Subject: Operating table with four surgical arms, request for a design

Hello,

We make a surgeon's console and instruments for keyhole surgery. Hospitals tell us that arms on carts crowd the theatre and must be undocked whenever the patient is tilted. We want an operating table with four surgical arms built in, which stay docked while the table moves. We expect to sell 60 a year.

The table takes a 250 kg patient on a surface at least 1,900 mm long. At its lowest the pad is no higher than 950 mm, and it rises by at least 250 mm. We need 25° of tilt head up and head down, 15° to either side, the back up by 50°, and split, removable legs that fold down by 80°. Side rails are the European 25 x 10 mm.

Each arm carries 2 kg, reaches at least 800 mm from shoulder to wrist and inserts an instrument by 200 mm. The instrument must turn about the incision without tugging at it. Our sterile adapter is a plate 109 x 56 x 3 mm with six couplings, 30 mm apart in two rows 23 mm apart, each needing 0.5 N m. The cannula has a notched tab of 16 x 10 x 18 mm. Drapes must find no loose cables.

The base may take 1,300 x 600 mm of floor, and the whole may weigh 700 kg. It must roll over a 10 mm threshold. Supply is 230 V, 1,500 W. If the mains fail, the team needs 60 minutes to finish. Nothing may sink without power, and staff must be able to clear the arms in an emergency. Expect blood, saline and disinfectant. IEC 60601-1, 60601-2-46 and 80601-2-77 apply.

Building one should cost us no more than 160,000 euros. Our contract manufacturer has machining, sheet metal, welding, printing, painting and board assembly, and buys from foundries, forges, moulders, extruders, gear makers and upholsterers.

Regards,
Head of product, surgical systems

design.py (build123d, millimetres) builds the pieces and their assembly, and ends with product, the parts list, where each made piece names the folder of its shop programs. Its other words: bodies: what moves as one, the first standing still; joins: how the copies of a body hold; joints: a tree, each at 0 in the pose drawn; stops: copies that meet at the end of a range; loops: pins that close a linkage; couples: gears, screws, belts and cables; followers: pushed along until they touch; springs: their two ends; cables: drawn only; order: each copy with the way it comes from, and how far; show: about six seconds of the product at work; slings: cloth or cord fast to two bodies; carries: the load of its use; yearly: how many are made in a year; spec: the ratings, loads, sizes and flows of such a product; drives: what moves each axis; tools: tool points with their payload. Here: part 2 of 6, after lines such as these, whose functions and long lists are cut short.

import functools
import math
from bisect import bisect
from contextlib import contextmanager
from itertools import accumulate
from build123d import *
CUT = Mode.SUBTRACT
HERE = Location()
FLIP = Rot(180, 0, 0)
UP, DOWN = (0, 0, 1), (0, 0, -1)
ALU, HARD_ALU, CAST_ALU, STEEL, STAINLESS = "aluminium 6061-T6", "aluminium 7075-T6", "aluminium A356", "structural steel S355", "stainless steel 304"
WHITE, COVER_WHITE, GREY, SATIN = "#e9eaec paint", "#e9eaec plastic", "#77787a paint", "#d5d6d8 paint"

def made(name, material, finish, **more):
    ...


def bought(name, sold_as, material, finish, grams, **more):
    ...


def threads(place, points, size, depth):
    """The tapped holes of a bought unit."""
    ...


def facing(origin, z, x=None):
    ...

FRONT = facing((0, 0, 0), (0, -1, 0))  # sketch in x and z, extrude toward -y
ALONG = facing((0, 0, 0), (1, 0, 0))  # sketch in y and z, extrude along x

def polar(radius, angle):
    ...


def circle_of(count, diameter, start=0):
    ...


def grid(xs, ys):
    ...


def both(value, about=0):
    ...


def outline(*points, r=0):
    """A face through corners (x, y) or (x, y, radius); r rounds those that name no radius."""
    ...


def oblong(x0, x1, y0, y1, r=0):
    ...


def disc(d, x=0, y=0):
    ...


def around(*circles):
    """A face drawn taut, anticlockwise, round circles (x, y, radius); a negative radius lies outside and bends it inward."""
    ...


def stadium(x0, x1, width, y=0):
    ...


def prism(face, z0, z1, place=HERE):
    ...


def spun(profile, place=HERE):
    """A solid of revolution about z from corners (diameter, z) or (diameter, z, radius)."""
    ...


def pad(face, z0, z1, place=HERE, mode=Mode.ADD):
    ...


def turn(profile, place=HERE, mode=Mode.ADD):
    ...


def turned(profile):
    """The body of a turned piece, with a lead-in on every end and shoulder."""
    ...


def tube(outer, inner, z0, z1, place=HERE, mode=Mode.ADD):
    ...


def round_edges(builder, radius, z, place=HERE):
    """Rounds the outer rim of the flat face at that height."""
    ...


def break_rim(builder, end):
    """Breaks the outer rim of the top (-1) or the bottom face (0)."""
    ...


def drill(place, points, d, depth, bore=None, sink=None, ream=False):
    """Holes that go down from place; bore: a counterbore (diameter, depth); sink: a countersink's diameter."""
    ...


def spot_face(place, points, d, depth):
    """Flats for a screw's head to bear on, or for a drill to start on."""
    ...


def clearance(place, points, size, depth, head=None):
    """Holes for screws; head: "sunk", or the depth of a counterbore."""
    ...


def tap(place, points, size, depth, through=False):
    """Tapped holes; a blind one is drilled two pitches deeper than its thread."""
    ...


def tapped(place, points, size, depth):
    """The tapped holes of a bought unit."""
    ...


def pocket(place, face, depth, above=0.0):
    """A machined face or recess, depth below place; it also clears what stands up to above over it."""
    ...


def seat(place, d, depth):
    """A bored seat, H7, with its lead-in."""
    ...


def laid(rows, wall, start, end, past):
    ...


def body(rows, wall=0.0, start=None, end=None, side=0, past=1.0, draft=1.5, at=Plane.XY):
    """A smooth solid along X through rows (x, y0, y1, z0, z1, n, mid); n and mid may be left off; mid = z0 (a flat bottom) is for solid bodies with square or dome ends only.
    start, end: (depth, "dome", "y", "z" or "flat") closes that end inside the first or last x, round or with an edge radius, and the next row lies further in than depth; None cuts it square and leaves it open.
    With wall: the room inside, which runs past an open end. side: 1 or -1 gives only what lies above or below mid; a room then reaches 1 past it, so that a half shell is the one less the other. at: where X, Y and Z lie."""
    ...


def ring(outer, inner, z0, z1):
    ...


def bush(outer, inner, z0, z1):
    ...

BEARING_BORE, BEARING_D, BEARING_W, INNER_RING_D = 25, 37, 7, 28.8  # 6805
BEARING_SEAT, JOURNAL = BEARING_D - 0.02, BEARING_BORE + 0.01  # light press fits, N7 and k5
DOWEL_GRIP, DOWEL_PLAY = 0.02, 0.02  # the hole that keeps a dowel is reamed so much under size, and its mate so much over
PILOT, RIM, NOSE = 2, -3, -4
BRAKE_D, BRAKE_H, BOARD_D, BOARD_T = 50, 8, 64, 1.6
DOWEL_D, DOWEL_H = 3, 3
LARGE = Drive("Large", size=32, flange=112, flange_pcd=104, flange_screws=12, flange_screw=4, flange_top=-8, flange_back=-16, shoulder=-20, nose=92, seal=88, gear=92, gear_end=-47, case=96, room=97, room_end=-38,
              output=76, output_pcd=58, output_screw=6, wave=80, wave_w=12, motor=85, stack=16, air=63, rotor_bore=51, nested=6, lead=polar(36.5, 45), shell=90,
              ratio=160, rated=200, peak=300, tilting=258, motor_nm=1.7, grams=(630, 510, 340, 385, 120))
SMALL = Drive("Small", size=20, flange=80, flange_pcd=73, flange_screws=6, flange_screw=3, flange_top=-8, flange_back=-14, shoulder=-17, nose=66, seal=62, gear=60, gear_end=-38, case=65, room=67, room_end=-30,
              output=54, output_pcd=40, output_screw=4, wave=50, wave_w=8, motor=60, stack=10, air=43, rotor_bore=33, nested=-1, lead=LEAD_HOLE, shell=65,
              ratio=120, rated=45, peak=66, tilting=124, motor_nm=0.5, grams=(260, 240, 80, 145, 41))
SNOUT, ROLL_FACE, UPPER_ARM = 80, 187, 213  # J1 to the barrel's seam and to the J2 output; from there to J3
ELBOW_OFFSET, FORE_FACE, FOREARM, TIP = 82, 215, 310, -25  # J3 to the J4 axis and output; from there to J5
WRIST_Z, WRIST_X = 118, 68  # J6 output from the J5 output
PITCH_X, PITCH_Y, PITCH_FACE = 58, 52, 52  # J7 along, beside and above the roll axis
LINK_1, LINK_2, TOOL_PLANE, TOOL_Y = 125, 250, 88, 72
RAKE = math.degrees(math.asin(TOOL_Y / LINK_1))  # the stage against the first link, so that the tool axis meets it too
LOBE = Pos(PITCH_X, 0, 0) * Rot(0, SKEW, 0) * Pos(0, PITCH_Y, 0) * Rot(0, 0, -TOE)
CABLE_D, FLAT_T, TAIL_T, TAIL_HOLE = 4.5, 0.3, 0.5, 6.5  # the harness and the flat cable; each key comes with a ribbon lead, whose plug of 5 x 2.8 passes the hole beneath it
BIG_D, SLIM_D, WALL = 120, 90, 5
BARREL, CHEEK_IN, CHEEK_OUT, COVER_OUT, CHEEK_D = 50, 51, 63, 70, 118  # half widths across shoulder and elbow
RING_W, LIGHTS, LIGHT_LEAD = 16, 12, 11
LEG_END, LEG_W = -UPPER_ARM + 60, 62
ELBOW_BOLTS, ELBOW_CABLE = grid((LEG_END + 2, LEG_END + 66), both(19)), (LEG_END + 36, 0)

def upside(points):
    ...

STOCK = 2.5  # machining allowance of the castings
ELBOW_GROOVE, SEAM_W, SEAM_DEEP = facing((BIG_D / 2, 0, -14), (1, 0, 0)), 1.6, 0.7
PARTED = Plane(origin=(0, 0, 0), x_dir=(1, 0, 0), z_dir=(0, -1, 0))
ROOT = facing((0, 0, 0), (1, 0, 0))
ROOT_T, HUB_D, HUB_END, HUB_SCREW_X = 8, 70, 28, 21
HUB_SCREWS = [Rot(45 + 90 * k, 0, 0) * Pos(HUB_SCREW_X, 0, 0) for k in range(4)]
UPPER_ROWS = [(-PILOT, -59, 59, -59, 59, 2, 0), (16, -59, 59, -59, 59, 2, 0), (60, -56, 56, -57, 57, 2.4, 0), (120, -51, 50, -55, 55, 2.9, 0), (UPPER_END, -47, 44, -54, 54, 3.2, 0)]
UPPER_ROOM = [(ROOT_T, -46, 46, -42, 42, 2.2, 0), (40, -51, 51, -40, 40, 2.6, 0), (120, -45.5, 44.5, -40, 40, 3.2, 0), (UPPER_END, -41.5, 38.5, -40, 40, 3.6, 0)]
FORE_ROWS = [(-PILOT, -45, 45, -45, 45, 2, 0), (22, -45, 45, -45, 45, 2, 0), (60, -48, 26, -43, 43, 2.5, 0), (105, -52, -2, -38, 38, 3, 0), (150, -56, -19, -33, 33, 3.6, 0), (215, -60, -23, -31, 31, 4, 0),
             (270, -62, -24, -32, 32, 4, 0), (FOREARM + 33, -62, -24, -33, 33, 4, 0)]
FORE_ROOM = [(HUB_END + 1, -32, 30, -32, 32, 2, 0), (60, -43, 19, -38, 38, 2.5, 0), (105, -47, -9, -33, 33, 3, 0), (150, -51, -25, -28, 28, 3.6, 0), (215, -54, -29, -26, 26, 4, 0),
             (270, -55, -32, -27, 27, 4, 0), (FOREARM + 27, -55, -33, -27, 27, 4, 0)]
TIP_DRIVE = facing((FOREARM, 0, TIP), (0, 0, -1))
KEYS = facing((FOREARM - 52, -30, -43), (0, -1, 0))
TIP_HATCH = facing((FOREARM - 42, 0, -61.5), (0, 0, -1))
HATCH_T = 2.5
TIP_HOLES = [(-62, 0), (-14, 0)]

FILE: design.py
def tip_hatch_outline(play=0):
    return around((-52, 0, 19 - play), (42, 0, 27 - play))


@functools.cache
def upper_arm_skin():
    return body(UPPER_ROWS, at=PARTED)


@functools.cache
def upper_arm_room():
    return body(UPPER_ROOM, at=PARTED) + prism(disc(30), -PILOT, ROOT_T + 2, ROOT)


def ring_seat(d):
    """The step that carries a light ring."""
    pocket(ROOT * Pos(0, 0, -PILOT) * FLIP, disc(d + 14), 0)
    pocket(ROOT * Pos(0, 0, -PILOT) * FLIP, disc(d + 50) - disc(d - 10), RING_W)
    drill(Pos(LIGHT_LEAD, 0, d / 2 - 5), [(0, 0)], 3, 10)  # lead of the lights


@made("Upper arm", CAST_ALU, WHITE)
def make_upper_arm():
    with BuildPart() as arm:
        add(upper_arm_skin())
        add(upper_arm_room(), mode=CUT)
        ring_seat(CHEEK_D)
        LARGE.mount(ROOT, ROOT_T, bore=0)
        for side in (1, -1):
            flat = facing((UPPER_ARM, side * CHEEK_IN, 0), (0, side, 0))
            pocket(flat, stadium(LEG_END, 0, LEG_W + 1), 0, above=12)
            pocket(flat, disc(BIG_D + 13), CHEEK_IN + 0.5, above=12)
            tap(flat, ELBOW_BOLTS, 6, 16, through=True)
        drill(facing((UPPER_ARM, CHEEK_IN, 0), (0, 1, 0)), [ELBOW_CABLE], 14, 14)
    return arm.part


@functools.cache
def forearm_skin():
    """A seam runs along each edge of the inner face."""
    skin = body(FORE_ROWS, end=(33, "y"), at=PARTED)
    rows = [(x, top - 6, (1 - (1 - 12 / (top - low)) ** n) ** (1 / n) * half) for x, low, top, _, half, (n, _), _ in laid(FORE_ROWS, 0, None, None, 0) if 10 < x < FOREARM - 35]
    for side in (1, -1):
        skin -= Solid.make_loft([oblong(side * (y - SEAM_DEEP - 0.4), side * (y + 6), *both(SEAM_W / 2, z)).outer_wire().moved(ALONG * Pos(0, 0, x)) for x, z, y in rows])
    return skin + spun([(0, -PILOT), (SMALL.output + 8, -PILOT), (SMALL.output + 8, 8), (0, 8)], TIP_DRIVE)


@functools.cache
def forearm_room():
    return body(FORE_ROOM, end=(27, "y"), at=PARTED) + prism(disc(HUB_D - 2 * STOCK - 7), -PILOT, HUB_END + 4, ROOT) + prism(disc(HUB_D - 2 * STOCK), -PILOT, HUB_END - STOCK, ROOT) + prism(disc(49), 8, 40, TIP_DRIVE)


@made("Forearm", CAST_ALU, WHITE)
def make_forearm():
    with BuildPart() as arm:
        add(forearm_skin())
        add(forearm_room(), mode=CUT)
        ring_seat(SLIM_D)
        seat(ROOT * Pos(0, 0, -PILOT) * FLIP, HUB_D, HUB_END + PILOT)
        for place in HUB_SCREWS:
            clearance(place * Pos(0, 0, SLIM_D / 2), [(0, 0)], 4, (SLIM_D - HUB_D) / 2 + 1, "sunk")
        pocket(TIP_DRIVE * Pos(0, 0, -PILOT) * FLIP, disc(SLIM_D + 4), 0, above=3)
        SMALL.mount(TIP_DRIVE, ROOT_T, bore=24)
        pocket(KEYS, stadium(-21, 21, 24.4), 0, above=4)
        drill(KEYS, [(0, 0)], TAIL_HOLE, 8)
        pocket(TIP_HATCH, tip_hatch_outline(), HATCH_T - 0.5, above=5)
        tap(TIP_HATCH * Pos(0, 0, 0.5 - HATCH_T), TIP_HOLES, 3, 8, through=True)
    return arm.part


@made("Forearm hub", ALU, "aluminium")
def make_forearm_hub():
    """Along z. The lights' leads run in its slot while the forearm slides on."""
    along = ROOT.inverse()
    with BuildPart() as hub:
        turned([(SMALL.output, -PILOT), (HUB_D - 0.04, -PILOT), (HUB_D - 0.04, HUB_END), (54, HUB_END), (54, ROOT_T), (20, ROOT_T), (20, 0), (SMALL.output, 0)])
        clearance(Pos(0, 0, ROOT_T), SMALL.output_holes, SMALL.output_screw, ROOT_T)
        drill(FLIP, [SMALL.dowel], DOWEL_D + 0.1, DOWEL_H + 1)
        for place in HUB_SCREWS:
            tap(along * place * Pos(0, 0, HUB_D / 2), [(0, 0)], 4, 9, through=True)
        pocket(along * Pos(0, 0, HUB_D / 2), stadium(LIGHT_LEAD + 1, HUB_END + 4, 6.5), 9)
    return hub.part


@made("Forearm tip cover", "PA12", COVER_WHITE)
def make_forearm_tip_cover():
    with BuildPart() as cover:
        pad(tip_hatch_outline(0.4), 0, HATCH_T + 0.5)
        round_edges(cover, 2, HATCH_T + 0.5)
        clearance(Pos(0, 0, HATCH_T + 0.5), TIP_HOLES, 3, HATCH_T + 0.5, "sunk")
    return cover.part


@bought("Clutch keys", "sealed membrane keypad on a steel backer, two keys, oval 66 x 24, with lead and plug", "polyester", "#55585d plastic", 5)
def make_clutch_keys():
    with BuildPart() as keys:
        pad(stadium(-21, 21, 24), 0, 2)
        for x in both(16):
            turn([(0, 2), (15, 2), (13, 3), (0, 3)], Pos(x, 0))
    return keys.part


KEY_SOCKET, KEY_SOCKET_SIZE = Pos(FOREARM - 6, -10, TIP_HATCH.position.Z + HATCH_T - 0.5), (10, 7, 3.5)  # inside the tip cover
bought("Key socket", "keyed 4-way socket 10 x 7 x 3.5 on a ribbon lead with plug", "PA66", "white plastic", 1)(lambda: prism(oblong(*both(KEY_SOCKET_SIZE[0] / 2), *both(KEY_SOCKET_SIZE[1] / 2)), 0, KEY_SOCKET_SIZE[2]))

# ---------------------------------------------------------------- wrist and roll link

WRIST_TOP, END_RIM, ROUND_CAP_T = WRIST_Z + 43, 9, 5
WRIST_DRIVE, ROLL_DRIVE = FLIP, facing((WRIST_X, 0, WRIST_Z), (1, 0, 0))
CAP_HOLES = circle_of(2, SLIM_D - END_RIM - 1, 90)
ROLL_END, ROLL_D, LOBE_LOW = 116, 92, -38
PITCH_DRIVE = LOBE * Pos(0, 0, PITCH_FACE)
ROLL_NOSE, LOBE_END = facing((ROLL_END, 0, 0), (1, 0, 0)) * Rot(0, 0, 60), LOBE * Pos(0, 0, LOBE_LOW) * FLIP * Rot(0, 0, 90)


def small_seat_room(place, back):
    raw = SMALL.room - 2 * STOCK
    return spun([(0, RIM), (SMALL.flange - 2 * STOCK, RIM), (SMALL.flange - 2 * STOCK, SMALL.shoulder + STOCK), (raw, SMALL.shoulder + STOCK), (raw, back), (0, back)], place)


@functools.cache
def wrist_skin():
    skin = spun([(0, -RIM), (SLIM_D, -RIM), (SLIM_D, WRIST_TOP), (0, WRIST_TOP)]) + spun([(0, RIM), (ROLL_D, RIM), (ROLL_D - 1, -30, 80), (80, 6 - WRIST_X), (0, 6 - WRIST_X)], ROLL_DRIVE)
    flanks = [facing((28, side * 42, WRIST_Z), (0, side, 0)) for side in (1, -1)]
    return skin - [Solid.make_loft([stadium(-12, 12, width).outer_wire().moved(place * Pos(0, 0, z)) for width, z in ((3.5, 0), (6, 6))]) for place in flanks]


@functools.cache
def wrist_room():
    inside, mouth = SLIM_D - 2 * WALL, SLIM_D - 2 * END_RIM
    return (spun([(0, 29), (68, 29), (inside, 36, 4), (inside, WRIST_TOP - 14, 4), (mouth, WRIST_TOP - 10), (mouth, WRIST_TOP), (0, WRIST_TOP)]) + small_seat_room(WRIST_DRIVE, -31)
            + small_seat_room(ROLL_DRIVE, -30) + prism(disc(SMALL.case + 4), 8 - WRIST_X, -29, ROLL_DRIVE))


@made("Wrist housing", CAST_ALU, WHITE)
def make_wrist_housing():
    with BuildPart() as wrist:
        add(wrist_skin())
        add(wrist_room(), mode=CUT)
        for place in (WRIST_DRIVE, ROLL_DRIVE):
            pocket(place * Pos(0, 0, RIM), disc(SLIM_D + 12), 0)
            SMALL.housing(place)
        pocket(Pos(0, 0, WRIST_TOP), disc(SLIM_D + 2), 0, above=6)
        tap(Pos(0, 0, WRIST_TOP), CAP_HOLES, 3, 6)
    return wrist.part


@made("Round cap", "PA12", COVER_WHITE)
def make_round_cap():
    with BuildPart() as cap:
        turn([(0, 2), (66, 2), (66, -2), (70.5, -2), (70.5, 0), (SLIM_D - 1, 0), (SLIM_D - 1, ROUND_CAP_T - 0.5, 3), (SLIM_D - 20, ROUND_CAP_T - 0.5), (0, ROUND_CAP_T + 0.5)])
        clearance(Pos(0, 0, ROUND_CAP_T - 0.5), CAP_HOLES, 3, ROUND_CAP_T - 0.5, "sunk")
    return cap.part


@functools.cache
def roll_link_skin():
    """A seam runs along it, across from the lobe."""
    seam = Solid.make_loft([outline((SEAM_DEEP - d / 2, 0), (-d / 2 - SEAM_DEEP, SEAM_W), (-d / 2 - SEAM_DEEP, -SEAM_W)).outer_wire().moved(ROOT * Pos(0, 0, x)) for d, x in ((ROLL_D, -PILOT - 1), (SLIM_D, ROLL_END + 1))])
    return spun([(0, -PILOT), (ROLL_D, -PILOT), (SLIM_D, ROLL_END), (0, ROLL_END)], ROOT) - seam + prism(disc(SLIM_D), LOBE_LOW, PITCH_FACE + RIM, LOBE)


@functools.cache
def roll_link_rooms():
    """What opens to the nose, to the lobe's foot and to the J7 seat."""
    mouth = SLIM_D - 2 * END_RIM
    nose = prism(disc(mouth), ROOT_T, ROLL_END, ROOT) - prism(oblong(-4, 60, 4, 60), 0, ROLL_END, ROOT) + prism(disc(50), ROOT_T, ROLL_END, ROOT)
    return nose, prism(disc(mouth), LOBE_LOW, PITCH_FACE - 29, LOBE), small_seat_room(PITCH_DRIVE, -29)


@made("Roll link", CAST_ALU, WHITE)
def make_roll_link():
    with BuildPart() as link:
        add(roll_link_skin())
        add(list(roll_link_rooms()), mode=CUT)
        pocket(ROOT * Pos(0, 0, -PILOT) * FLIP, disc(ROLL_D + 12), 0, above=8)
        SMALL.mount(ROOT, ROOT_T)
        pocket(PITCH_DRIVE * Pos(0, 0, RIM), disc(SLIM_D + 2), 0, above=20)
        SMALL.housing(PITCH_DRIVE)
        for end in (ROLL_NOSE, LOBE_END):
            pocket(end, disc(SLIM_D + 1), 0, above=25)
            tap(end, CAP_HOLES, 3, 6)
        pocket(ROLL_NOSE, disc(SLIM_D - 2 * END_RIM), 3)
    return link.part


# ---------------------------------------------------------------- pitch linkage; z is the height along the pitch axes

LINK_W, LINK_WALL = 66, 3
FIRST_LOW, FIRST_FLOOR, FIRST_LID, FIRST_TOP = 80, 85, 110, 116
SECOND_LOW, SECOND_FLOOR, SECOND_LID, SECOND_TOP = 118, 124, 145, 149
PULLEY_D, BAND_T, BAND_W, FIRST_BAND, SECOND_BAND = 54, 0.5, 8, 94.5, 127  # pulleys and bands
PITCH_RANGE, STUD_D, STUD_L = (25, 165), 4, 2.4
MID_PITCH = sum(PITCH_RANGE) / 2
# A stud on the band sits in each pulley, in the middle of the wrap at half the range: it stays 20 degrees inside the wrap at both ends.
ANCHORS = {name: Rot(0, 0, angle) * facing((PULLEY_D / 2, 0, z), (1, 0, 0)) for name, angle, z in
           (("neck", 180 - MID_PITCH, FIRST_BAND + 4), ("link", -MID_PITCH, FIRST_BAND + 4), ("post", 180 + MID_PITCH, SECOND_BAND + 7), ("stage", MID_PITCH - RAKE, SECOND_BAND + 7))}
SHAFT_D, SHAFT_HOLES, SHAFT_DOWELS = 30, circle_of(4, 21, 45), circle_of(4, 21)[1:]
END_HOLES, END_DOWELS, PIVOT_BORE, PIVOT_END = circle_of(4, 18, 45), circle_of(2, 18), 11, 133
POST_HOLES, SLEEVE_HOLES, STUB_HOLES = circle_of(4, 40, 45), circle_of(4, 44.5, 45), [polar(18.5, a) for a in (30, 150, 210, 330)]
# Hardened dowels in reamed holes locate each face of the linkage and carry its torque; the screws only hold it shut.
PEG_D, PEG_IN, POST_DOWELS, SLEEVE_DOWELS, STUB_DOWELS, STUB_PEG_IN = 4, 5, circle_of(2, 40, 90), circle_of(2, 44.5), circle_of(2, 37), 6
LID_SPIGOT, LID_ROOM, POST_DOWEL_PLAY, WINDOW_D = 2, 0.06, 0.03, 6
WINDOWS = [facing((LINK_1 / 2, side * LINK_W / 2, FIRST_BAND + BAND_W / 2), (0, side, 0)) for side in (1, -1)]  # a key reaches the turnbuckles here at half the range
FIRST_LID_HOLES = grid(both(24, LINK_1 / 2), both(20.5))
SECOND_LID_HOLES = grid((48, LINK_2 / 2, LINK_2 - 48), both(20.5))
NECK_SCREW_SEAT, NECK_BEARING_D, NECK_BEARING_Z = PITCH_FACE + 3, 42, 96
NECK_BOND_PLAY, NECK_END_ROOM = 0.06, 0.5  # between the pitch shaft and the neck bearing's inner ring
STAGE_W = 50


def anchor_hole(name):
    drill(ANCHORS[name], [(0, 0)], STUD_D + 0.1, STUD_L + 0.2)


@made("Pitch neck", ALU, WHITE)
def make_pitch_neck():
    """Pulley 1 is its end."""
    rim, foot, bore = PITCH_FACE + RIM, PITCH_FACE + SMALL.flange_top, NECK_BEARING_D - 0.02
    with BuildPart() as neck:
        turned([(SMALL.nose + 1, foot), (SMALL.flange - 0.04, foot), (SMALL.flange - 0.04, rim + 0.3), (SLIM_D - 2, rim + 0.3), (SLIM_D - 2, rim + 4), (LINK_W - 2, FIRST_LOW - 8), (LINK_W - 2, FIRST_LOW - 1),
              (PULLEY_D, FIRST_LOW - 1), (PULLEY_D, 103), (bore, 103), (bore, NECK_BEARING_Z), (38, NECK_BEARING_Z), (38, PITCH_FACE + 12), (58, PITCH_FACE + 12), (58, PITCH_FACE - 3), (SMALL.nose + 1, PITCH_FACE - 3)])
        clearance(Pos(0, 0, FIRST_LOW - 6), SMALL.flange_holes, 3, FIRST_LOW - 6 - foot, FIRST_LOW - 6 - NECK_SCREW_SEAT)
        anchor_hole("neck")
    return neck.part

@made("Pitch shaft", HARD_ALU, "aluminium")
def make_pitch_shaft():
    """The neck's bearing slides onto its journal and is bonded there with medium retaining compound, on primer. The shoulder stays clear of the ring, so that the neck seats on the reducer alone."""
    journal, shoulder = SHAFT_D - NECK_BOND_PLAY, NECK_BEARING_Z - NECK_END_ROOM
    with BuildPart() as shaft:
        turned([(12, PITCH_FACE), (SMALL.output, PITCH_FACE), (SMALL.output, PITCH_FACE - PILOT), (57, PITCH_FACE - PILOT), (57, PITCH_FACE + 6), (SHAFT_D + 2, PITCH_FACE + 6), (SHAFT_D + 2, shoulder),
              (journal, shoulder), (journal, FIRST_LID), (12, FIRST_LID)])
        clearance(Pos(0, 0, PITCH_FACE + 6), SMALL.output_holes, 4, 6)
        drill(Pos(0, 0, PITCH_FACE) * FLIP, [SMALL.dowel], DOWEL_D + 0.1, DOWEL_H + 1)
        pocket(Pos(0, 0, FIRST_LID), stadium(0, 22, 7), 6.5)  # cable way
        tap(Pos(0, 0, FIRST_LID), SHAFT_HOLES, 4, 9)
        drill(Pos(0, 0, FIRST_LID), SHAFT_DOWELS, PEG_D - DOWEL_GRIP, PEG_IN, ream=True)
    return shaft.part


THIN_BEARING = "sealed ball bearing 61806, 30 x 42 x 7"
bought("Neck bearing inner ring", THIN_BEARING, "bearing steel", "bright steel", 11)(lambda: ring(34.4, SHAFT_D, NECK_BEARING_Z, 103))
bought("Neck bearing outer ring", THIN_BEARING, "bearing steel", "bright steel", 15)(lambda: ring(NECK_BEARING_D, 34.6, NECK_BEARING_Z, 103))


def link_tray(length, low, floor, lid, holes):
    pad(stadium(0, length, LINK_W), low, lid)
    pad(stadium(0, length, LINK_W - 2 * LINK_WALL), floor, lid, mode=CUT)
    for x, y in holes:
        pad(disc(8, x, y), floor, lid)
    tap(Pos(0, 0, lid), holes, 3, 7)


@made("First pitch link", ALU, WHITE)
def make_first_pitch_link():
    with BuildPart() as link:
        link_tray(LINK_1, FIRST_LOW, FIRST_FLOOR, FIRST_LID, FIRST_LID_HOLES)
        round_edges(link, 3, FIRST_LOW)
        pad(disc(PULLEY_D + 2), FIRST_LOW, FIRST_FLOOR, mode=CUT)
        clearance(Pos(LINK_1, 0, FIRST_LOW) * FLIP, POST_HOLES, 4, FIRST_FLOOR - FIRST_LOW, "sunk")
        drill(Pos(LINK_1, 0, FIRST_LOW) * FLIP, POST_DOWELS, PEG_D - DOWEL_GRIP, FIRST_FLOOR - FIRST_LOW, ream=True)
        for place in WINDOWS:
            drill(place, [(0, 0)], WINDOW_D, LINK_WALL)
    return link.part


bought("Window plug", "push-in blanking plug 6 x 3", "silicone rubber", "#e9eaec rubber", 0.1)(lambda: ring(WINDOW_D + 0.2, 0, 1 - LINK_WALL, 0))


@made("First pitch lid", ALU, WHITE)
def make_first_pitch_lid():
    top, thick = Pos(0, 0, FIRST_TOP), FIRST_TOP - FIRST_LID
    with BuildPart() as lid:
        pad(stadium(0, LINK_1, LINK_W), FIRST_LID, FIRST_TOP)
        round_edges(lid, 3, FIRST_TOP)
        pad(stadium(0, LINK_1, LINK_W - 2 * (LINK_WALL + LID_ROOM)) - stadium(0, LINK_1, PULLEY_D + 1), FIRST_LID - LID_SPIGOT, FIRST_LID)  # it locates the link and turns it
        pad(disc(PULLEY_D, LINK_1), FIRST_LID, FIRST_TOP, mode=CUT)
        clearance(top, FIRST_LID_HOLES, 3, thick, "sunk")
        clearance(top, SHAFT_HOLES, 4, thick, "sunk")
        drill(top, SHAFT_DOWELS, PEG_D + DOWEL_PLAY, thick, ream=True)
    return lid.part


def pivot_end():
    """The two bearings of a pivot stand back to back; its end is lapped at assembly until the cup pulley preloads them with 200 N."""
    tap(Pos(0, 0, PIVOT_END), END_HOLES, 3, 7)
    drill(Pos(0, 0, PIVOT_END), END_DOWELS, PEG_D - DOWEL_GRIP, PEG_IN, ream=True)


@made("Pitch post", HARD_ALU, "aluminium")
def make_pitch_post():
    with BuildPart() as post:
        turned([(PIVOT_BORE, FIRST_FLOOR), (48, FIRST_FLOOR), (48, 93), (BEARING_BORE + 3, 93), (BEARING_BORE + 3, 95), (JOURNAL, 95), (JOURNAL, PIVOT_END), (PIVOT_BORE, PIVOT_END)])
        pocket(Pos(0, 0, FIRST_FLOOR) * FLIP, stadium(-30, 0, 7), 7)  # cable way
        tap(Pos(0, 0, FIRST_FLOOR) * FLIP, POST_HOLES, 4, 8, through=True)
        drill(Pos(0, 0, FIRST_FLOOR) * FLIP, POST_DOWELS, PEG_D + POST_DOWEL_PLAY, PEG_IN, ream=True)
        pivot_end()
    return post.part


@made("Link pulley", HARD_ALU, "aluminium")
def make_link_pulley():
    """Pulley 3: fast on the second link, it runs on the post."""
    lip = BEARING_D - 4
    with BuildPart() as pulley:
        turned([(BEARING_SEAT, 94), (PULLEY_D, 94), (PULLEY_D, 104), (PULLEY_D - 2, 104), (PULLEY_D - 2, SECOND_LOW), (BEARING_SEAT, SECOND_LOW), (BEARING_SEAT, SECOND_LOW - BEARING_W),
                (lip, SECOND_LOW - BEARING_W), (lip, 102), (BEARING_SEAT, 102)])
        tap(Pos(0, 0, SECOND_LOW), SLEEVE_HOLES, 3, 8)
        drill(Pos(0, 0, SECOND_LOW), SLEEVE_DOWELS, PEG_D - DOWEL_GRIP, PEG_IN, ream=True)
        anchor_hole("link")
    return pulley.part


@made("Post spacer", ALU, "aluminium")
def make_post_spacer():
    return bush(BEARING_BORE + 3.6, BEARING_BORE + 0.1, SECOND_LOW, PIVOT_END)


@made("Cup pulley", HARD_ALU, "aluminium")
def make_cup_pulley():
    """Pulleys 2 and 4."""
    top = PIVOT_END + 5
    with BuildPart() as pulley:
        turned([(PIVOT_BORE, PIVOT_END), (46, PIVOT_END), (46, SECOND_BAND + 1), (PULLEY_D, SECOND_BAND + 1), (PULLEY_D, top), (PIVOT_BORE, top)])
        pocket(Pos(0, 0, PIVOT_END) * FLIP, disc(46) - disc(BEARING_BORE + 3), 1)  # it bears on the inner ring only
        clearance(Pos(0, 0, top), END_HOLES, 3, 5, "sunk")
        drill(Pos(0, 0, top), END_DOWELS, PEG_D + DOWEL_PLAY, 5, ream=True)
        anchor_hole("post")
        anchor_hole("stage")
    return pulley.part


@made("Second pitch link", ALU, WHITE)
def make_second_pitch_link():
    far = Pos(LINK_2, 0)
    with BuildPart() as link:
        link_tray(LINK_2, SECOND_LOW, SECOND_FLOOR, SECOND_LID, SECOND_LID_HOLES)
        round_edges(link, 3, SECOND_LOW)
        tube(44, 0, SECOND_FLOOR, PIVOT_END, far)
        pad(disc(BEARING_D - 4, LINK_2), SECOND_LOW, PIVOT_END, mode=CUT)
        seat(far * Pos(0, 0, PIVOT_END), BEARING_SEAT, BEARING_W)
        seat(far * Pos(0, 0, SECOND_LOW) * FLIP, BEARING_SEAT, BEARING_W)
        pad(disc(BEARING_D - 4), SECOND_LOW, SECOND_FLOOR, mode=CUT)
        clearance(Pos(0, 0, SECOND_FLOOR), SLEEVE_HOLES, 3, SECOND_FLOOR - SECOND_LOW, "sunk")
        drill(Pos(0, 0, SECOND_FLOOR), SLEEVE_DOWELS, PEG_D + DOWEL_PLAY, SECOND_FLOOR - SECOND_LOW, ream=True)
        for side in (1, -1):  # a short seam across each flank
            pocket(facing((LINK_2 - 70, side * LINK_W / 2, (SECOND_FLOOR + SECOND_LID) / 2), (0, side, 0), UP), stadium(-8, 8, SEAM_W), SEAM_DEEP)
    return link.part


@made("Second pitch lid", ALU, WHITE)
def make_second_pitch_lid():
    with BuildPart() as lid:
        pad(stadium(0, LINK_2, LINK_W), SECOND_LID, SECOND_TOP)
        round_edges(lid, 3, SECOND_TOP)
        clearance(Pos(0, 0, SECOND_TOP), SECOND_LID_HOLES, 3, SECOND_TOP - SECOND_LID, "sunk")
    return lid.part


@made("Stage stub", HARD_ALU, "aluminium")
def make_stage_stub():
    foot = TOOL_PLANE + STAGE_W / 2
    with BuildPart() as stub:
        turned([(PIVOT_BORE, foot), (46, foot), (46, foot + 4), (BEARING_BORE + 3, foot + 4), (BEARING_BORE + 3, SECOND_LOW), (JOURNAL, SECOND_LOW), (JOURNAL, PIVOT_END), (PIVOT_BORE, PIVOT_END)])
        for side in (1, -1):
            pocket(Pos(0, 0, foot) * FLIP, oblong(-30, 30, *both(8, side * 25)), 4.5)  # the carriage passes these flats
        clearance(Pos(0, 0, foot + 4), STUB_HOLES, 3, 4, "sunk")
        drill(Pos(0, 0, foot) * FLIP, STUB_DOWELS, PEG_D + DOWEL_PLAY, 4, ream=True)
        pivot_end()
    return stub.part


def band(length, low):
    """It has a turnbuckle in each run: turned alike they set its tension, turned against each other the remote centre."""
    with BuildPart() as loop:
        pad(stadium(0, length, PULLEY_D + 2 * BAND_T) - stadium(0, length, PULLEY_D), low, low + BAND_W)
        for side in (1, -1):
            pad(oblong(*both(9, length / 2 - side * 42 * (length > LINK_1)), *both(2, side * PULLEY_D / 2)), low, low + BAND_W)
    return loop.part


bought("First band", "stainless drive band 8 x 420, five plies of 0.1, with two turnbuckles", "stainless spring steel 301", "stainless steel", 20, flexible=True)(lambda: band(LINK_1, FIRST_BAND))
bought("Second band", "stainless drive band 8 x 670, five plies of 0.1, with two turnbuckles", "stainless spring steel 301", "stainless steel", 28, flexible=True)(lambda: band(LINK_2, SECOND_BAND + 2))
bought("Band stud", "anchor stud of a drive band, 4 x 2.4", "stainless steel", "stainless steel", 0.3)(lambda: ring(STUD_D, 0, -STUD_L - 0.1, -0.1))

# ---------------------------------------------------------------- tool drive
# x runs up the stage from its pivot, z toward the instrument, y across; the second link lies at -y.

STAGE = Pos(0, 0, TOOL_PLANE) * facing((0, 0, 0), (0, 1, 0))
STAGE_NOSE, STAGE_TOP, STAGE_BACK, STAGE_FLOOR, STAGE_FRONT, CHANNEL = -34, 352, -17, -12, 15, 22.5
RAIL_Y, SCREW_Y, SCREW_Z, INSERTION, SCREW_LEAD = -8, 14, -4, 250, 2  # rail and ball screw
BLOCK_X, NUT_X, BLOCK_TOP, NUT_L, NUT_TOP, BRACKET_TOP = 300, 290, STAGE_FLOOR + 13, 18, 7, 10
RAIL_X, LOOP_Y, LOOP_R = 175, 2, 11
RAIL_HOLES = [(RAIL_X + 25 * (n - 5.5), RAIL_Y) for n in (0, 2, 4, 6, 8, 10, 11)]  # seven of its twelve holes hold it against the 60 N of the insertion
BLOCK_HOLES, NUT_HOLES = grid(both(10, BLOCK_X), both(10, RAIL_Y)), grid(both(5, NUT_X), [SCREW_Y - 3])
SPINDLE_HOLES, SUPPORT_HOLES = grid((328, 336), [SCREW_Y]), [(19, SCREW_Y)]
# The spindle's motor lies folded back under the floor, in the spine: 40 of motor, 16 of gearhead, 18 of brake and encoder, and 8 for the spur pair. At 7.5 mN m it gives 7.5 x 4.4 x 0.85 = 28 of the 21 mN m that 60 N ask
CAN_D, CAN_X, CAN_Y, CAN_Z, SPUR_T = 16, (238, 320), 11, -20, 8
STRIP_HOLES, HOLDER_HOLES = [(-25, 0), (338, -7)], grid(both(14), [5])
FIN_HOLES = grid(both(18.5, BLOCK_X), both(19))
KEY_X, KEY_Z, TOP_KEY, TOP_KEY_LEAD = (222, 304), -4, facing((STAGE_TOP, 0, -2), (1, 0, 0)), -2
CARRIAGE_X, CARRIAGE_W, CARRIAGE_LOW, CARRIAGE_FLOOR, CARRIAGE_TOP, FACE_TOP = 224, 56, 19, 21.5, 54, 60
CARRIAGE_SPOT = 6, 3.5  # a spot face on the round corner, where the latch pin's hole starts
DISCS = grid((254, 284, 314), both(11.5))
HOOK_HOLES, FACE_HOLES, TOOL_BOARD_HOLES, CARRIAGE_WALL = grid([231], both(19)), grid([338.5], both(20)), [(250, 0), (326, 0)], 335
# The sterile adapter is a plate 109 x 56 x 3: its toe goes under the hook, two pins take its thrust and torque, and the latch snaps over its heel.
ADAPTER_TOE, ADAPTER_T, HOOK_T, ADAPTER_PINS = 236, 3.2, 6.2, grid([299], both(21))
SPINE_X, SPINE_H, SPINE_HOLES = 205, 14, [(229, 9), (338, -7)]
TOOL_BOARD_Z, DISC_MOTOR_D, DISC_MOTOR_L, CARRIAGE_SLOT, FLAT_PLUG = 22.5, 20, 26, 290, 269
DISC_D, DISC_BORE, DISC_LOW, DISC_TOP, DISC_PIN_Z, DISC_FLOAT = 19, 6, 6.5, 10.5, 8.5, 2.5  # a disc sinks until the adapter's pegs have found their holes
DISC_WELL, DISC_PILOT, DISC_SCREWS, DISC_SPRING_D, DISC_SPRING_WIRE = 3, 10, circle_of(2, 14.6), 8, 0.5
STUB_SIDE, STAGE_END = facing((0, -STAGE_W / 2, 0), (0, -1, 0)), facing((STAGE_NOSE, 0, 0), (-1, 0, 0))
STAGE_UNDER = Pos(0, 0, STAGE_BACK) * FLIP


def stage_outline(start=STAGE_NOSE, half=STAGE_W / 2, inset=0):
    return outline((start + inset, inset - half, 5), (STAGE_TOP - inset, inset - half, 14 - inset), (STAGE_TOP - inset, half - inset, 14 - inset), (start + inset, half - inset, 5))


def key_place(x, side):
    return facing((x, side * STAGE_W / 2, KEY_Z), (0, side, 0))


@made("Stage", ALU, WHITE)
def make_stage():
    with BuildPart() as stage:
        pad(stage_outline(), STAGE_BACK, STAGE_FRONT)
        round_edges(stage, 3, STAGE_BACK)
        pad(outline((-14, -12), (23, -12), (23, -CHANNEL), (328, -CHANNEL), (328, 3), (344, 3), (344, CHANNEL), (-14, CHANNEL), r=5.1), STAGE_FLOOR, STAGE_FRONT, mode=CUT)
        pad(oblong(CAN_X[0] - 3, CAN_X[1] + 3, *both(CAN_D / 2 + 1, CAN_Y), 5.1), STAGE_BACK, STAGE_FLOOR, mode=CUT)
        drill(STUB_SIDE, [(0, 0)], PIVOT_BORE, 14)
        tap(STUB_SIDE, STUB_HOLES, 3, 7)
        drill(STUB_SIDE, STUB_DOWELS, PEG_D - DOWEL_GRIP, STUB_PEG_IN, ream=True)
        tap(Pos(0, 0, STAGE_FLOOR), RAIL_HOLES, 3, STAGE_FLOOR - STAGE_BACK, through=True)
        tap(Pos(0, 0, STAGE_FRONT), STRIP_HOLES, 3, 7)
        tap(STAGE_END, HOLDER_HOLES, 4, 9)
        for x, side in grid(KEY_X, (1, -1)):
            drill(key_place(x, side), [(0, 0)], TAIL_HOLE, STAGE_W / 2 - CHANNEL)
        drill(TOP_KEY, [(TOP_KEY_LEAD, 0)], TAIL_HOLE, 26)
        tap(STAGE_UNDER, upside(SPINE_HOLES[:1]), 3, STAGE_FLOOR - STAGE_BACK, through=True)
        tap(STAGE_UNDER, upside(SPINE_HOLES[1:]), 3, 7)
        clearance(STAGE_UNDER, upside(SPINDLE_HOLES + SUPPORT_HOLES), 3, STAGE_FLOOR - STAGE_BACK, "sunk")
    return stage.part


@made("Stage spine", "PA12", COVER_WHITE)
def make_stage_spine():
    with BuildPart() as spine:
        pad(stage_outline(SPINE_X, inset=2.5), 0, SPINE_H)
        pad(outline((SPINE_X, 1.5), (SPINE_X + 22, SPINE_H), (SPINE_X, SPINE_H)), -30, 30, FRONT, CUT)
        round_edges(spine, 4, SPINE_H)
        pad(stage_outline(SPINE_X + 25, inset=5), 0, SPINE_H - 2.5, mode=CUT)
        for x, y in upside(SPINE_HOLES):
            pad(disc(11, x, y), 0, SPINE_H - 1)
        clearance(Pos(0, 0, SPINE_H), upside(SPINE_HOLES), 3, SPINE_H, SPINE_H - 4)
    return spine.part


@made("Stage strip", "aluminium 5052-H32", "#16181c paint")
def make_stage_strip():
    with BuildPart() as strip:
        pad(oblong(STAGE_NOSE + 2, STAGE_TOP - 3, -15.5, 15.5, 5), 0, 3)
        break_rim(strip, -1)
        clearance(Pos(0, 0, 3), STRIP_HOLES, 3, 3, "sunk")
    return strip.part


# One latch serves the cannula dock and the carriage. Its sketch has the pivot at the origin, x toward the hook and y out of its slot.
# The catching face lies in line with the pivot, so that no pull opens it; a push on the tail lifts it.
LATCH_T, LATCH_FLOOR, LATCH_BACK, LATCH_TAIL, LATCH_CATCH, LATCH_TRAVEL = 6, -4.5, 9.5, -17, 18, 10
LATCH_SPRING_X, LATCH_SPRING_D, LATCH_SPRING_WIRE, LATCH_SPRING_L, LATCH_PIN_END = -10, 5, 0.6, 12, -9
LATCH_TOP = Rot(-90, 0, 0)  # looks out of the slot; its y lies across the latch


@made("Tool latch", HARD_ALU, "#16181c paint")
def make_tool_latch():
    heel = (LATCH_FLOOR - polar(LATCH_TAIL, LATCH_TRAVEL)[1]) / polar(1, LATCH_TRAVEL)[0]  # it meets the slot's floor at full travel
    with BuildPart() as latch:
        pad(outline((LATCH_TAIL, heel), (3, LATCH_FLOOR), (8, LATCH_FLOOR), (8, 2.3, 1.6), (LATCH_CATCH, 2.3), (LATCH_CATCH, -0.5), (LATCH_CATCH + 1.5, -0.5), (LATCH_CATCH + 8.5, 4, 1),
                    (LATCH_CATCH + 8.5, LATCH_BACK, 3), (LATCH_TAIL + 1.5, LATCH_BACK, 1), (LATCH_TAIL, 5, 2)), *both(LATCH_T / 2))
        pad(disc(3.2, LATCH_CATCH - 1.6, 2.3), *both(LATCH_T / 2), mode=CUT)  # clears the corner of the hook
        pad(oblong(*both(4.2, LATCH_SPRING_X), -LATCH_SPRING_L, LATCH_SPRING_L / 2, 1.6), *both(LATCH_T / 2), mode=CUT)
        drill(Pos(0, 0, LATCH_T / 2), [(0, 0)], PEG_D + 0.1, LATCH_T)
    return latch.part


@made("Latch spring", STAINLESS, "stainless steel")
def make_latch_spring():
    return ring(LATCH_SPRING_D, LATCH_SPRING_D - 2 * LATCH_SPRING_WIRE, 0, LATCH_SPRING_L)


def latch_slot(place, face, side):
    """face: the height of the outside over the pivot; side: how far the pin's hole starts from the middle."""
    pocket(place * Pos(0, face) * LATCH_TOP, oblong(LATCH_TAIL - 3.5, 36, *both(LATCH_T / 2 + 0.2), 2.6), face - LATCH_FLOOR)
    drill(place * Pos(LATCH_SPRING_X, LATCH_FLOOR) * LATCH_TOP, [(0, 0)], LATCH_SPRING_D + 0.5, LATCH_SPRING_L / 2 + LATCH_FLOOR)
    drill(place * Pos(0, 0, side), [(0, 0)], PEG_D - DOWEL_GRIP, side - LATCH_PIN_END, ream=True)


DOCK_T, DOCK_W, DOCK_TOP, DOCK_SLOT, TAB_W, TAB_T, TAB_BACK = 24, 42, 36, 18, 16, 10, 2
DOCK_PIVOT, DOCK_KEY_T = TAB_BACK + TAB_T - 2, 1.5  # the key lies 3 below the face, where the body wall can't press it
DOCK_LATCH = facing((0, DOCK_SLOT - DOCK_TOP + 9, DOCK_PIVOT), (-1, 0, 0), (0, -1, 0))
ADAPTER_LATCH = facing((STAGE_TOP - 8, 0, FACE_TOP + ADAPTER_T - LATCH_CATCH), (0, 1, 0), (0, 0, 1))
DOCK_KEY = Pos(-8, LATCH_BACK) * LATCH_TOP


@made("Cannula dock", ALU, "#c9cacc paint")
def make_cannula_dock():
    """In y and -z of the stage. Its socket is closed all round a cannula's tab of 16 x 10 x 18, and the latch drops into the tab's notch."""
    half = DOCK_W / 2
    with BuildPart() as dock:
        pad(outline((-half, 15), (-half, -14), (-15, -DOCK_TOP), (15, -DOCK_TOP), (half, -14), (half, 15), r=5), 0, DOCK_T)
        round_edges(dock, 3, DOCK_T)
        pocket(facing((0, -DOCK_TOP, TAB_BACK + TAB_T / 2), (0, -1, 0)), oblong(*both(TAB_W / 2 + 0.05), *both(TAB_T / 2 + 0.05), 2.6), DOCK_SLOT)
        pocket(DOCK_LATCH * Pos(0, DOCK_T - DOCK_PIVOT) * LATCH_TOP, oblong(-18.5, 0.5, -8.3, 8.3, 3.2), DOCK_T - DOCK_PIVOT - 4.8)  # the key sinks here
        latch_slot(DOCK_LATCH, DOCK_T - DOCK_PIVOT, half)
        clearance(Pos(0, 0, DOCK_T), HOLDER_HOLES, 4, DOCK_T, 6.5)
    return dock.part


@made("Dock key", "PA12", "#16181c plastic")
def make_dock_key():
    with BuildPart() as key:
        pad(oblong(-8, 8, -8, 8, 3.2), -1, DOCK_KEY_T)
        pad(oblong(-9, 9, *both(LATCH_T / 2 + 0.1)), -1, 0, mode=CUT)
    return key.part


MINI_RAIL, SPINDLE = "profile rail and carriage miniature 12, long, 300 long, 3.72 kN", "ball screw 8 x 2 with folded servo motor 16 x 82, 48 V 30 W, 4.4 to 1, with brake, encoder and bus driver"


PROFILE_RAIL_L = 300  # rail length; cut to order
PROFILE_RAIL_WR = 12  # rail width
PROFILE_RAIL_HR = 8  # rail height
PROFILE_RAIL_WAIST = 10  # rail width between the ball tracks
PROFILE_RAIL_PITCH = 25  # rail holes' pitch
PROFILE_RAIL_END = 5  # least distance from a rail hole to the rail's end
PROFILE_RAIL_HOLE = 3.5  # rail's screw hole
PROFILE_RAIL_HEAD = 6  # counterbore diameter
PROFILE_RAIL_SINK = 4.5  # counterbore depth
PROFILE_RAIL_H = 13  # height from the rail's underside to the carriage's top
PROFILE_RAIL_GAP = 3  # carriage's height above the rail's underside
PROFILE_RAIL_W = 27  # carriage width
PROFILE_RAIL_BODY = 27  # carriage width below the flange; W where it has none
PROFILE_RAIL_FLANGE = 4  # flange thickness
PROFILE_RAIL_LC = 45.4  # carriage length over its end caps
PROFILE_RAIL_LB = 32.4  # length of its steel block
PROFILE_RAIL_BX = 20  # carriage holes' pitch along the rail
PROFILE_RAIL_BY = 20  # carriage holes' pitch across
PROFILE_RAIL_TH = 3  # carriage holes' thread
PROFILE_RAIL_DEEP = 3.5  # carriage holes' thread depth


def profile_rail_helper(length, play):  # the rail's section, grown by the play, drawn along x
    w, n, h = PROFILE_RAIL_WR / 2 + play, PROFILE_RAIL_WAIST / 2 + play, PROFILE_RAIL_HR
    with BuildPart() as bar:
        with BuildSketch(Plane.YZ):
            with BuildLine():
                Polyline((0, -play), (w, -play), (w, h * 0.45), (n, h * 0.58), (n, h * 0.68), (w, h * 0.8), (w, h * 0.95 + play), (w - h * 0.05, h + play), (0, h + play), close=True)
            make_face()
            mirror(about=Plane.YZ)
        extrude(amount=length / 2, both=True)
    return bar.part


def make_profile_rail_rail():
    count = int((PROFILE_RAIL_L - 2 * PROFILE_RAIL_END) // PROFILE_RAIL_PITCH) + 1
    with BuildPart() as rail:
        add(profile_rail_helper(PROFILE_RAIL_L, 0))
        with Locations((0, 0, PROFILE_RAIL_HR)):
            with GridLocations(PROFILE_RAIL_PITCH, 1, count, 1):
                CounterBoreHole(PROFILE_RAIL_HOLE / 2, PROFILE_RAIL_HEAD / 2, PROFILE_RAIL_SINK)
    return rail.part


def make_profile_rail_carriage():
    with BuildPart() as carriage:
        with Locations((0, 0, PROFILE_RAIL_H)):
            Box(PROFILE_RAIL_LB, PROFILE_RAIL_BODY, PROFILE_RAIL_H - PROFILE_RAIL_GAP, align=(Align.CENTER, Align.CENTER, Align.MAX))
            Box(PROFILE_RAIL_LB, PROFILE_RAIL_W, PROFILE_RAIL_FLANGE, align=(Align.CENTER, Align.CENTER, Align.MAX))
        chamfer(carriage.edges().filter_by(Axis.X).group_by(Axis.Z)[-1], PROFILE_RAIL_H * 0.02)
        with Locations((0, 0, PROFILE_RAIL_GAP)):  # the plastic end caps, a little smaller than the block
            Box(PROFILE_RAIL_LC, PROFILE_RAIL_BODY * 0.97, (PROFILE_RAIL_H - PROFILE_RAIL_GAP) * 0.95, align=(Align.CENTER, Align.CENTER, Align.MIN))
        with Locations((PROFILE_RAIL_LC / 2 - PROFILE_RAIL_H * 0.04, 0, PROFILE_RAIL_GAP), (PROFILE_RAIL_H * 0.04 - PROFILE_RAIL_LC / 2, 0, PROFILE_RAIL_GAP)):  # the line between cap and end seal
            Box(0.3, PROFILE_RAIL_W, PROFILE_RAIL_H, align=(Align.CENTER, Align.CENTER, Align.MIN), mode=Mode.SUBTRACT)
            Box(0.3, PROFILE_RAIL_BODY * 0.94, (PROFILE_RAIL_H - PROFILE_RAIL_GAP) * 0.92, align=(Align.CENTER, Align.CENTER, Align.MIN))
        add(profile_rail_helper(PROFILE_RAIL_LC, 0.15), mode=Mode.SUBTRACT)
        with Locations((0, 0, PROFILE_RAIL_H - PROFILE_RAIL_DEEP / 2)):
            with GridLocations(PROFILE_RAIL_BX, PROFILE_RAIL_BY, 2, 2):
                Cylinder(PROFILE_RAIL_TH / 2, PROFILE_RAIL_DEEP, mode=Mode.SUBTRACT)
    return carriage.part


bought("Stage rail", MINI_RAIL, "bearing steel", "ground steel", 195)(make_profile_rail_rail)
bought("Stage block", MINI_RAIL, "bearing steel", "ground steel", 54, threads=threads(Pos(0, 0, PROFILE_RAIL_H), grid(both(10), both(10)), 3, PROFILE_RAIL_DEEP))(make_profile_rail_carriage)

SCREW_AXIS = facing((0, SCREW_Y, SCREW_Z), (1, 0, 0))
NUT_LOW = NUT_X - NUT_L / 2 - INSERTION


def spindle_case(x0, x1, holes, bore, motor=False):
    """The block at the head holds the screw's bearings and the driver."""
    with BuildPart() as case:
        pad(oblong(x0, x1, *both(7.5, SCREW_Y), 3), STAGE_FLOOR, STAGE_FLOOR + 16)
        if motor:
            pad(disc(CAN_D - 0.2, CAN_Y, CAN_Z), *CAN_X, ALONG)
            pad(oblong(*both(CAN_D / 2, CAN_Y), CAN_Z - CAN_D / 2, STAGE_FLOOR + 2.5, 7), CAN_X[1] - SPUR_T, CAN_X[1], ALONG)
        tube(5.06, 0, *bore, SCREW_AXIS, CUT)
        tapped(Pos(0, 0, STAGE_FLOOR) * FLIP, upside(holes), 3, 4.5)
    return case.part


bought("Spindle motor", SPINDLE, "steel", "blackened steel", 150, threads=threads(Pos(0, 0, STAGE_FLOOR) * FLIP, upside(SPINDLE_HOLES), 3, 4.5))(lambda: spindle_case(NUT_X + NUT_L / 2, 341, SPINDLE_HOLES, (290, 312.1), motor=True))
bought("Spindle support", SPINDLE, "steel", "blackened steel", 22, threads=threads(Pos(0, 0, STAGE_FLOOR) * FLIP, upside(SUPPORT_HOLES), 3, 4.5))(lambda: spindle_case(13, NUT_LOW, SUPPORT_HOLES, (22.9, 40)))


@bought("Spindle", SPINDLE, "bearing steel", "bright steel", 100)
def make_spindle():
    top = NUT_X + NUT_L / 2 - 0.05
    with BuildPart() as spindle:
        turn([(0, 23), (5, 23), (5, NUT_LOW + 0.05), (8, NUT_LOW + 0.05), (8, top), (5, top), (5, 312), (0, 312)], SCREW_AXIS)
    return spindle.part


@bought("Spindle nut", SPINDLE, "bearing steel", "bright steel", 28, threads=threads(Pos(0, 0, NUT_TOP), NUT_HOLES, 3, 5))
def make_spindle_nut():
    with BuildPart() as nut:
        pad(oblong(*both(NUT_L / 2, NUT_X), *both(7.5, SCREW_Y)), STAGE_FLOOR + 1, NUT_TOP)
        tube(8.06, 0, 270, 310, SCREW_AXIS, CUT)
        tapped(Pos(0, 0, NUT_TOP), NUT_HOLES, 3, 5)
    return nut.part


@made("Carriage bracket", ALU, "aluminium")
def make_carriage_bracket():
    with BuildPart() as bracket:
        pad(oblong(*both(23, BLOCK_X), -21.8, 21.8, 2), BLOCK_TOP, CARRIAGE_LOW)
        pad(oblong(*both(30, BLOCK_X), -16.2, 16.2), BRACKET_TOP, CARRIAGE_LOW, mode=CUT)
        pad(oblong(*both(30, BLOCK_X), 5.5, 30), BLOCK_TOP, NUT_TOP, mode=CUT)
        for x in both(10, BLOCK_X):
            pad(oblong(*both(5.2, x), -30, 0), BRACKET_TOP, CARRIAGE_LOW, mode=CUT)
        clearance(Pos(0, 0, BRACKET_TOP), BLOCK_HOLES, 3, BRACKET_TOP - BLOCK_TOP, "sunk")
        clearance(Pos(0, 0, BRACKET_TOP), NUT_HOLES, 3, BRACKET_TOP - NUT_TOP, "sunk")
        tap(Pos(0, 0, CARRIAGE_LOW), FIN_HOLES, 2.5, 6)
    return bracket.part


@made("Carriage", ALU, WHITE)
def make_carriage():
    with BuildPart() as carriage:
        pad(stage_outline(CARRIAGE_X, CARRIAGE_W / 2), CARRIAGE_LOW, CARRIAGE_TOP)
        pad(oblong(CARRIAGE_X + 12, CARRIAGE_WALL, *both(CARRIAGE_W / 2 - 2.5), 5.5), CARRIAGE_FLOOR, CARRIAGE_TOP, mode=CUT)
        for x, y in TOOL_BOARD_HOLES:
            pad(disc(6, x, y), CARRIAGE_FLOOR, TOOL_BOARD_Z)
        pad(stadium(*both(3, CARRIAGE_SLOT), 7, -18.5), CARRIAGE_LOW, CARRIAGE_FLOOR, mode=CUT)  # way of the flat cable
        clearance(Pos(0, 0, CARRIAGE_FLOOR), FIN_HOLES, 2.5, CARRIAGE_FLOOR - CARRIAGE_LOW, "sunk")
        tap(Pos(0, 0, TOOL_BOARD_Z), TOOL_BOARD_HOLES, 2.5, TOOL_BOARD_Z - CARRIAGE_LOW, through=True)
        tap(Pos(0, 0, CARRIAGE_TOP), HOOK_HOLES + FACE_HOLES, 3, 9)
        end = STAGE_TOP - ADAPTER_LATCH.position.X
        pocket(ADAPTER_LATCH * Pos(0, end) * LATCH_TOP, oblong(LATCH_TAIL - 3.5, -4, -8, 8, 5), 2.5)  # room for a fingertip
        spot_face(ADAPTER_LATCH * Pos(0, 0, CARRIAGE_W / 2), [(0, 0)], *CARRIAGE_SPOT)
        latch_slot(ADAPTER_LATCH, end, CARRIAGE_W / 2)
    return carriage.part

@made("Tool board", "FR4", "green")
def make_tool_board():
    with BuildPart() as board:
        pad(oblong(CARRIAGE_X + 14, CARRIAGE_WALL - 1, -15, 24, 4), 0, BOARD_T)
        drill(Pos(0, 0, BOARD_T), TOOL_BOARD_HOLES, 2.7, BOARD_T)
    return board.part


@made("Carriage face", ALU, "#16181c paint")
def make_carriage_face():
    top, thick = Pos(0, 0, FACE_TOP), FACE_TOP - CARRIAGE_TOP
    with BuildPart() as face:
        pad(stage_outline(CARRIAGE_X, CARRIAGE_W / 2), CARRIAGE_TOP, FACE_TOP)
        round_edges(face, 2, FACE_TOP)
        pad(oblong(STAGE_TOP - 9, STAGE_TOP + 9, *both(LATCH_T / 2 + 0.2), 2.6), CARRIAGE_TOP, FACE_TOP, mode=CUT)
        for x, y in DISCS:
            pad(disc(DISC_D + 1, x, y), FACE_TOP - DISC_WELL, FACE_TOP, mode=CUT)
            clearance(top * Pos(x, y, -DISC_WELL), DISC_SCREWS, 2, thick - DISC_WELL, "sunk")
        drill(top * Pos(0, 0, -DISC_WELL), DISCS, DISC_PILOT, thick - DISC_WELL, ream=True)
        drill(top, ADAPTER_PINS, PEG_D - DOWEL_GRIP, thick, ream=True)
        clearance(top, HOOK_HOLES, 3, thick)
        clearance(top, FACE_HOLES, 3, thick, "sunk")
    return face.part


@made("Adapter hook", HARD_ALU, "#16181c paint")
def make_adapter_hook():
    with BuildPart() as hook:
        pad(oblong(CARRIAGE_X + 2, ADAPTER_TOE + 4, -24, 24, 3), 0, HOOK_T)
        pad(oblong(ADAPTER_TOE, ADAPTER_TOE + 10, -30, 30), 0, ADAPTER_T, mode=CUT)
        clearance(Pos(0, 0, HOOK_T), HOOK_HOLES, 3, HOOK_T, "sunk")
    return hook.part


# A disc motor is 9 of frameless motor (8 mN m), 13 of gear and 4 of encoder and plug; its output bearing lies in its face and pilot
DISC_MOTOR = "servo actuator 20 x 26, frameless motor and size 5 strain wave gear, 100 to 1, 24 V, 0.5 N m, with absolute encoder on its output"
DISC_PIN = facing((0, DISC_D / 2, DISC_PIN_Z), (0, 1, 0))


@bought("Disc motor", DISC_MOTOR, "steel", "blackened steel", 42, threads=threads(HERE, DISC_SCREWS, 2, 4))
def make_disc_motor():
    with BuildPart() as motor:
        turn([(0, -DISC_MOTOR_L), (DISC_MOTOR_D, -DISC_MOTOR_L), (DISC_MOTOR_D, 0), (DISC_PILOT - 0.03, 0), (DISC_PILOT - 0.03, 2), (DISC_SPRING_D + 0.6, 2), (DISC_SPRING_D + 0.6, -1),
              (DISC_BORE + 0.02, -1), (DISC_BORE + 0.02, -6), (0, -6)])
        tapped(HERE, DISC_SCREWS, 2, 4)
    return motor.part


@bought("Disc motor shaft", DISC_MOTOR, "steel", "bright steel", 3)
def make_disc_motor_shaft():
    """The disc's solid dowel runs free in its slot, and the spring stands on its collar."""
    with BuildPart() as shaft:
        tube(DISC_BORE - 0.04, 0, -6, DISC_TOP)
        tube(DISC_SPRING_D + 0.2, 0, -0.9, 0)
        pad(oblong(-1.02, 1.02, DISC_PIN_Z - DISC_FLOAT - 1, DISC_PIN_Z + 1, 1), *both(DISC_BORE), FRONT, CUT)
    return shaft.part


@made("Disc spring", STAINLESS, "stainless steel")
def make_disc_spring():
    return ring(DISC_SPRING_D, DISC_SPRING_D - 2 * DISC_SPRING_WIRE, 0, DISC_LOW)


@made("Drive disc", ALU, "#2c2f36 paint")
def make_drive_disc():
    with BuildPart() as part:
        turned([(DISC_BORE, DISC_LOW), (DISC_D, DISC_LOW), (DISC_D, DISC_TOP), (DISC_BORE, DISC_TOP)])
        drill(DISC_PIN, [(0, 0)], 2 - DOWEL_GRIP, DISC_D, ream=True)
        drill(Pos(0, 0, DISC_TOP), circle_of(2, 12), 3, DISC_FLOAT)  # they take the pegs of the sterile adapter
    return part.part


@bought("Stage key", "sealed membrane key on a steel backer, oval 20 x 12, with coding resistor, lead and plug", "polyester", "#26282c plastic", 1)
def make_stage_key():
    with BuildPart() as key:
        pad(stadium(-4, 4, 12), 0, 1)
        turn([(0, 1), (6, 1), (5, 1.6), (0, 1.6)])
    return key.part


@bought("Top key", "sealed membrane key on a steel backer, round 21, with raised rim, coding resistor, lead and plug", "polyester", "#4a4d52 plastic", 1)
def make_top_key():
    with BuildPart() as key:
        turn([(0, 0), (21, 0), (21, 1.5), (17, 1.5), (17, 0.7), (15, 0.7), (13, 1.5), (0, 1.5)])
    return key.part


# ---------------------------------------------------------------- base; its pieces have their origin on the floor under its middle

BASE = Pos(-190, 0, 0)
BASE_TOP, SHEET, BAND_H = 152, 2, 35
PLAN = [(0, 228, 0), (260, 228, 20), (310, 265, 20), (545, 265, 12), (610, 0, 700)]  # a quarter of the outline: x, y, radius
DECK_LOW, DECK_TOP, TUB_LOW, TUB_FLOOR, TUB_WALL = 112, 140, 20, 48, 22  # the frame
TUB_DRAFT, TUB_FILLET, CABLE_HOLE = 2, 4, 16
TUB = [(0, 168, 0), (352, 168, 32), (395, 108, 30), (525, 108, 32)]
CASTORS, JACKS = grid(both(462), both(180)), grid(both(368), both(218))
CASTOR_HOLES, JACK_HOLES = grid(both(30), both(36)), grid(both(31), [0])
SKIRT_LOW, SKIRT_T, SKIRT_Y = 16, 3, 221  # on its wheels the table clears 14: a threshold of 10, IEC 60601-1
# A hex key reaches the covers' screws through the skirt's openings at the jacks and at the end.
SKIRT_HOLES, SIDE_SKIRT_HOLES, COVER_NUTS = [(420, 240), (545, 130)], grid((-230, 0, 230), [203]), grid(both(318), both(236))
FOOT_HOLES, PANEL_HOLES, PANEL_Z, PANEL_CABLE_Z = grid(both(127), both(60)), grid(both(70), [62]), 62, 66
PANEL_PARTS = {-1: {"Power button": 0}, 1: {"Console socket": -38, "Mains inlet": 0, "Hand control socket": 38}}  # at the head end; at the foot end
# Two dams part the well under the column from the bays of the electrics, and each has its drain
DAM_X, DAM_T, DAM_TOP, DRAIN_D, DRAINS = both(152, -BASE.position.X), 10, 70, 12, [*grid([-BASE.position.X], both(127)), (-328, 124), (425, 0)]
END_COVER_NUTS, EARTH_STUDS = grid([510], both(121)), {"mains": (470, -98), "top": (430, -98)}
COVER_SPOT_D, COVER_SPOT_DEEP = 13, 2  # spot faces under the heads of the covers' screws
BATTERY, SUPPLY, COMPUTER, JACK_PUMP, POWER_BOARD = BOXES = [Pos(x, 0, TUB_FLOOR) for x in (-185, -15, -425, -328, 425)]
BOX_SIZES = {"Battery": (220, 240, 84), "Power supply": (86, 240, 50), "Control computer": (130, 110, 60), "Jack pump": (56, 180, 52)}
CASE_SIZES = {**BOX_SIZES, "Shunt regulator": (56, 90, 30)}
POWER_BOARD_SIZE, POWER_BOARD_HOLES, STANDOFF = (130, 140), grid(both(58), both(63)), 10
POWER_PLUGS = {"supply": (-53, 20), "battery": (-53, -44), "charger": (-55, -27), "trunk": (53, 20), "lift": (53, -10), "rescue": (51, -26), "computer": (-28, -62), "trunk control": (-24, 60),
               "lift control": (52, -40), "hand control": (36, 50), "jack pump": (16, 60), "power button": (40, -60)}
COLUMN = Pos(-BASE.position.X, 0, 0)


def whole(quarter, inset=0.0):
    """The corners of an outline that is symmetric both ways, anticlockwise."""
    half = [*quarter[1:], *[(x, -y, r) for x, y, r in quarter[:0:-1] if y]]
    return beside([*half, *[(-x, -y, r) for x, y, r in half]][::-1], inset, closed=True)


def beside(points, by, closed=False):
    """The line that runs to the left of a line of corners (x, y, radius)."""
    out = []
    for k, (x, y, r) in enumerate(points):
        before = Vector(x, y) - Vector(*points[k - 1][:2]) if k or closed else None
        after = Vector(*points[(k + 1) % len(points)][:2]) - Vector(x, y) if k < len(points) - 1 or closed else None
        a, b = (before or after).normalized(), (after or before).normalized()
        shift = Vector(-a.Y - b.Y, a.X + b.X) * (by / (1 + a.dot(b)))
        out.append((x + shift.X, y + shift.Y, r and max(r - math.copysign(1, a.cross(b).Z) * by, 1)))
    return out


def bent(points, thick):
    """The section of a strip whose right face follows the corners."""
    return outline(*points, *beside(points, thick)[::-1])


def box_holes(name):
    length, width, _ = CASE_SIZES[name]
    return grid(both(length / 2 - 14), both(width / 2 + 9))


def tapered(quarter, levels):
    return Solid.make_loft([outline(*whole(quarter, inset)).outer_wire().moved(Pos(0, 0, z)) for z, inset in levels], ruled=True)
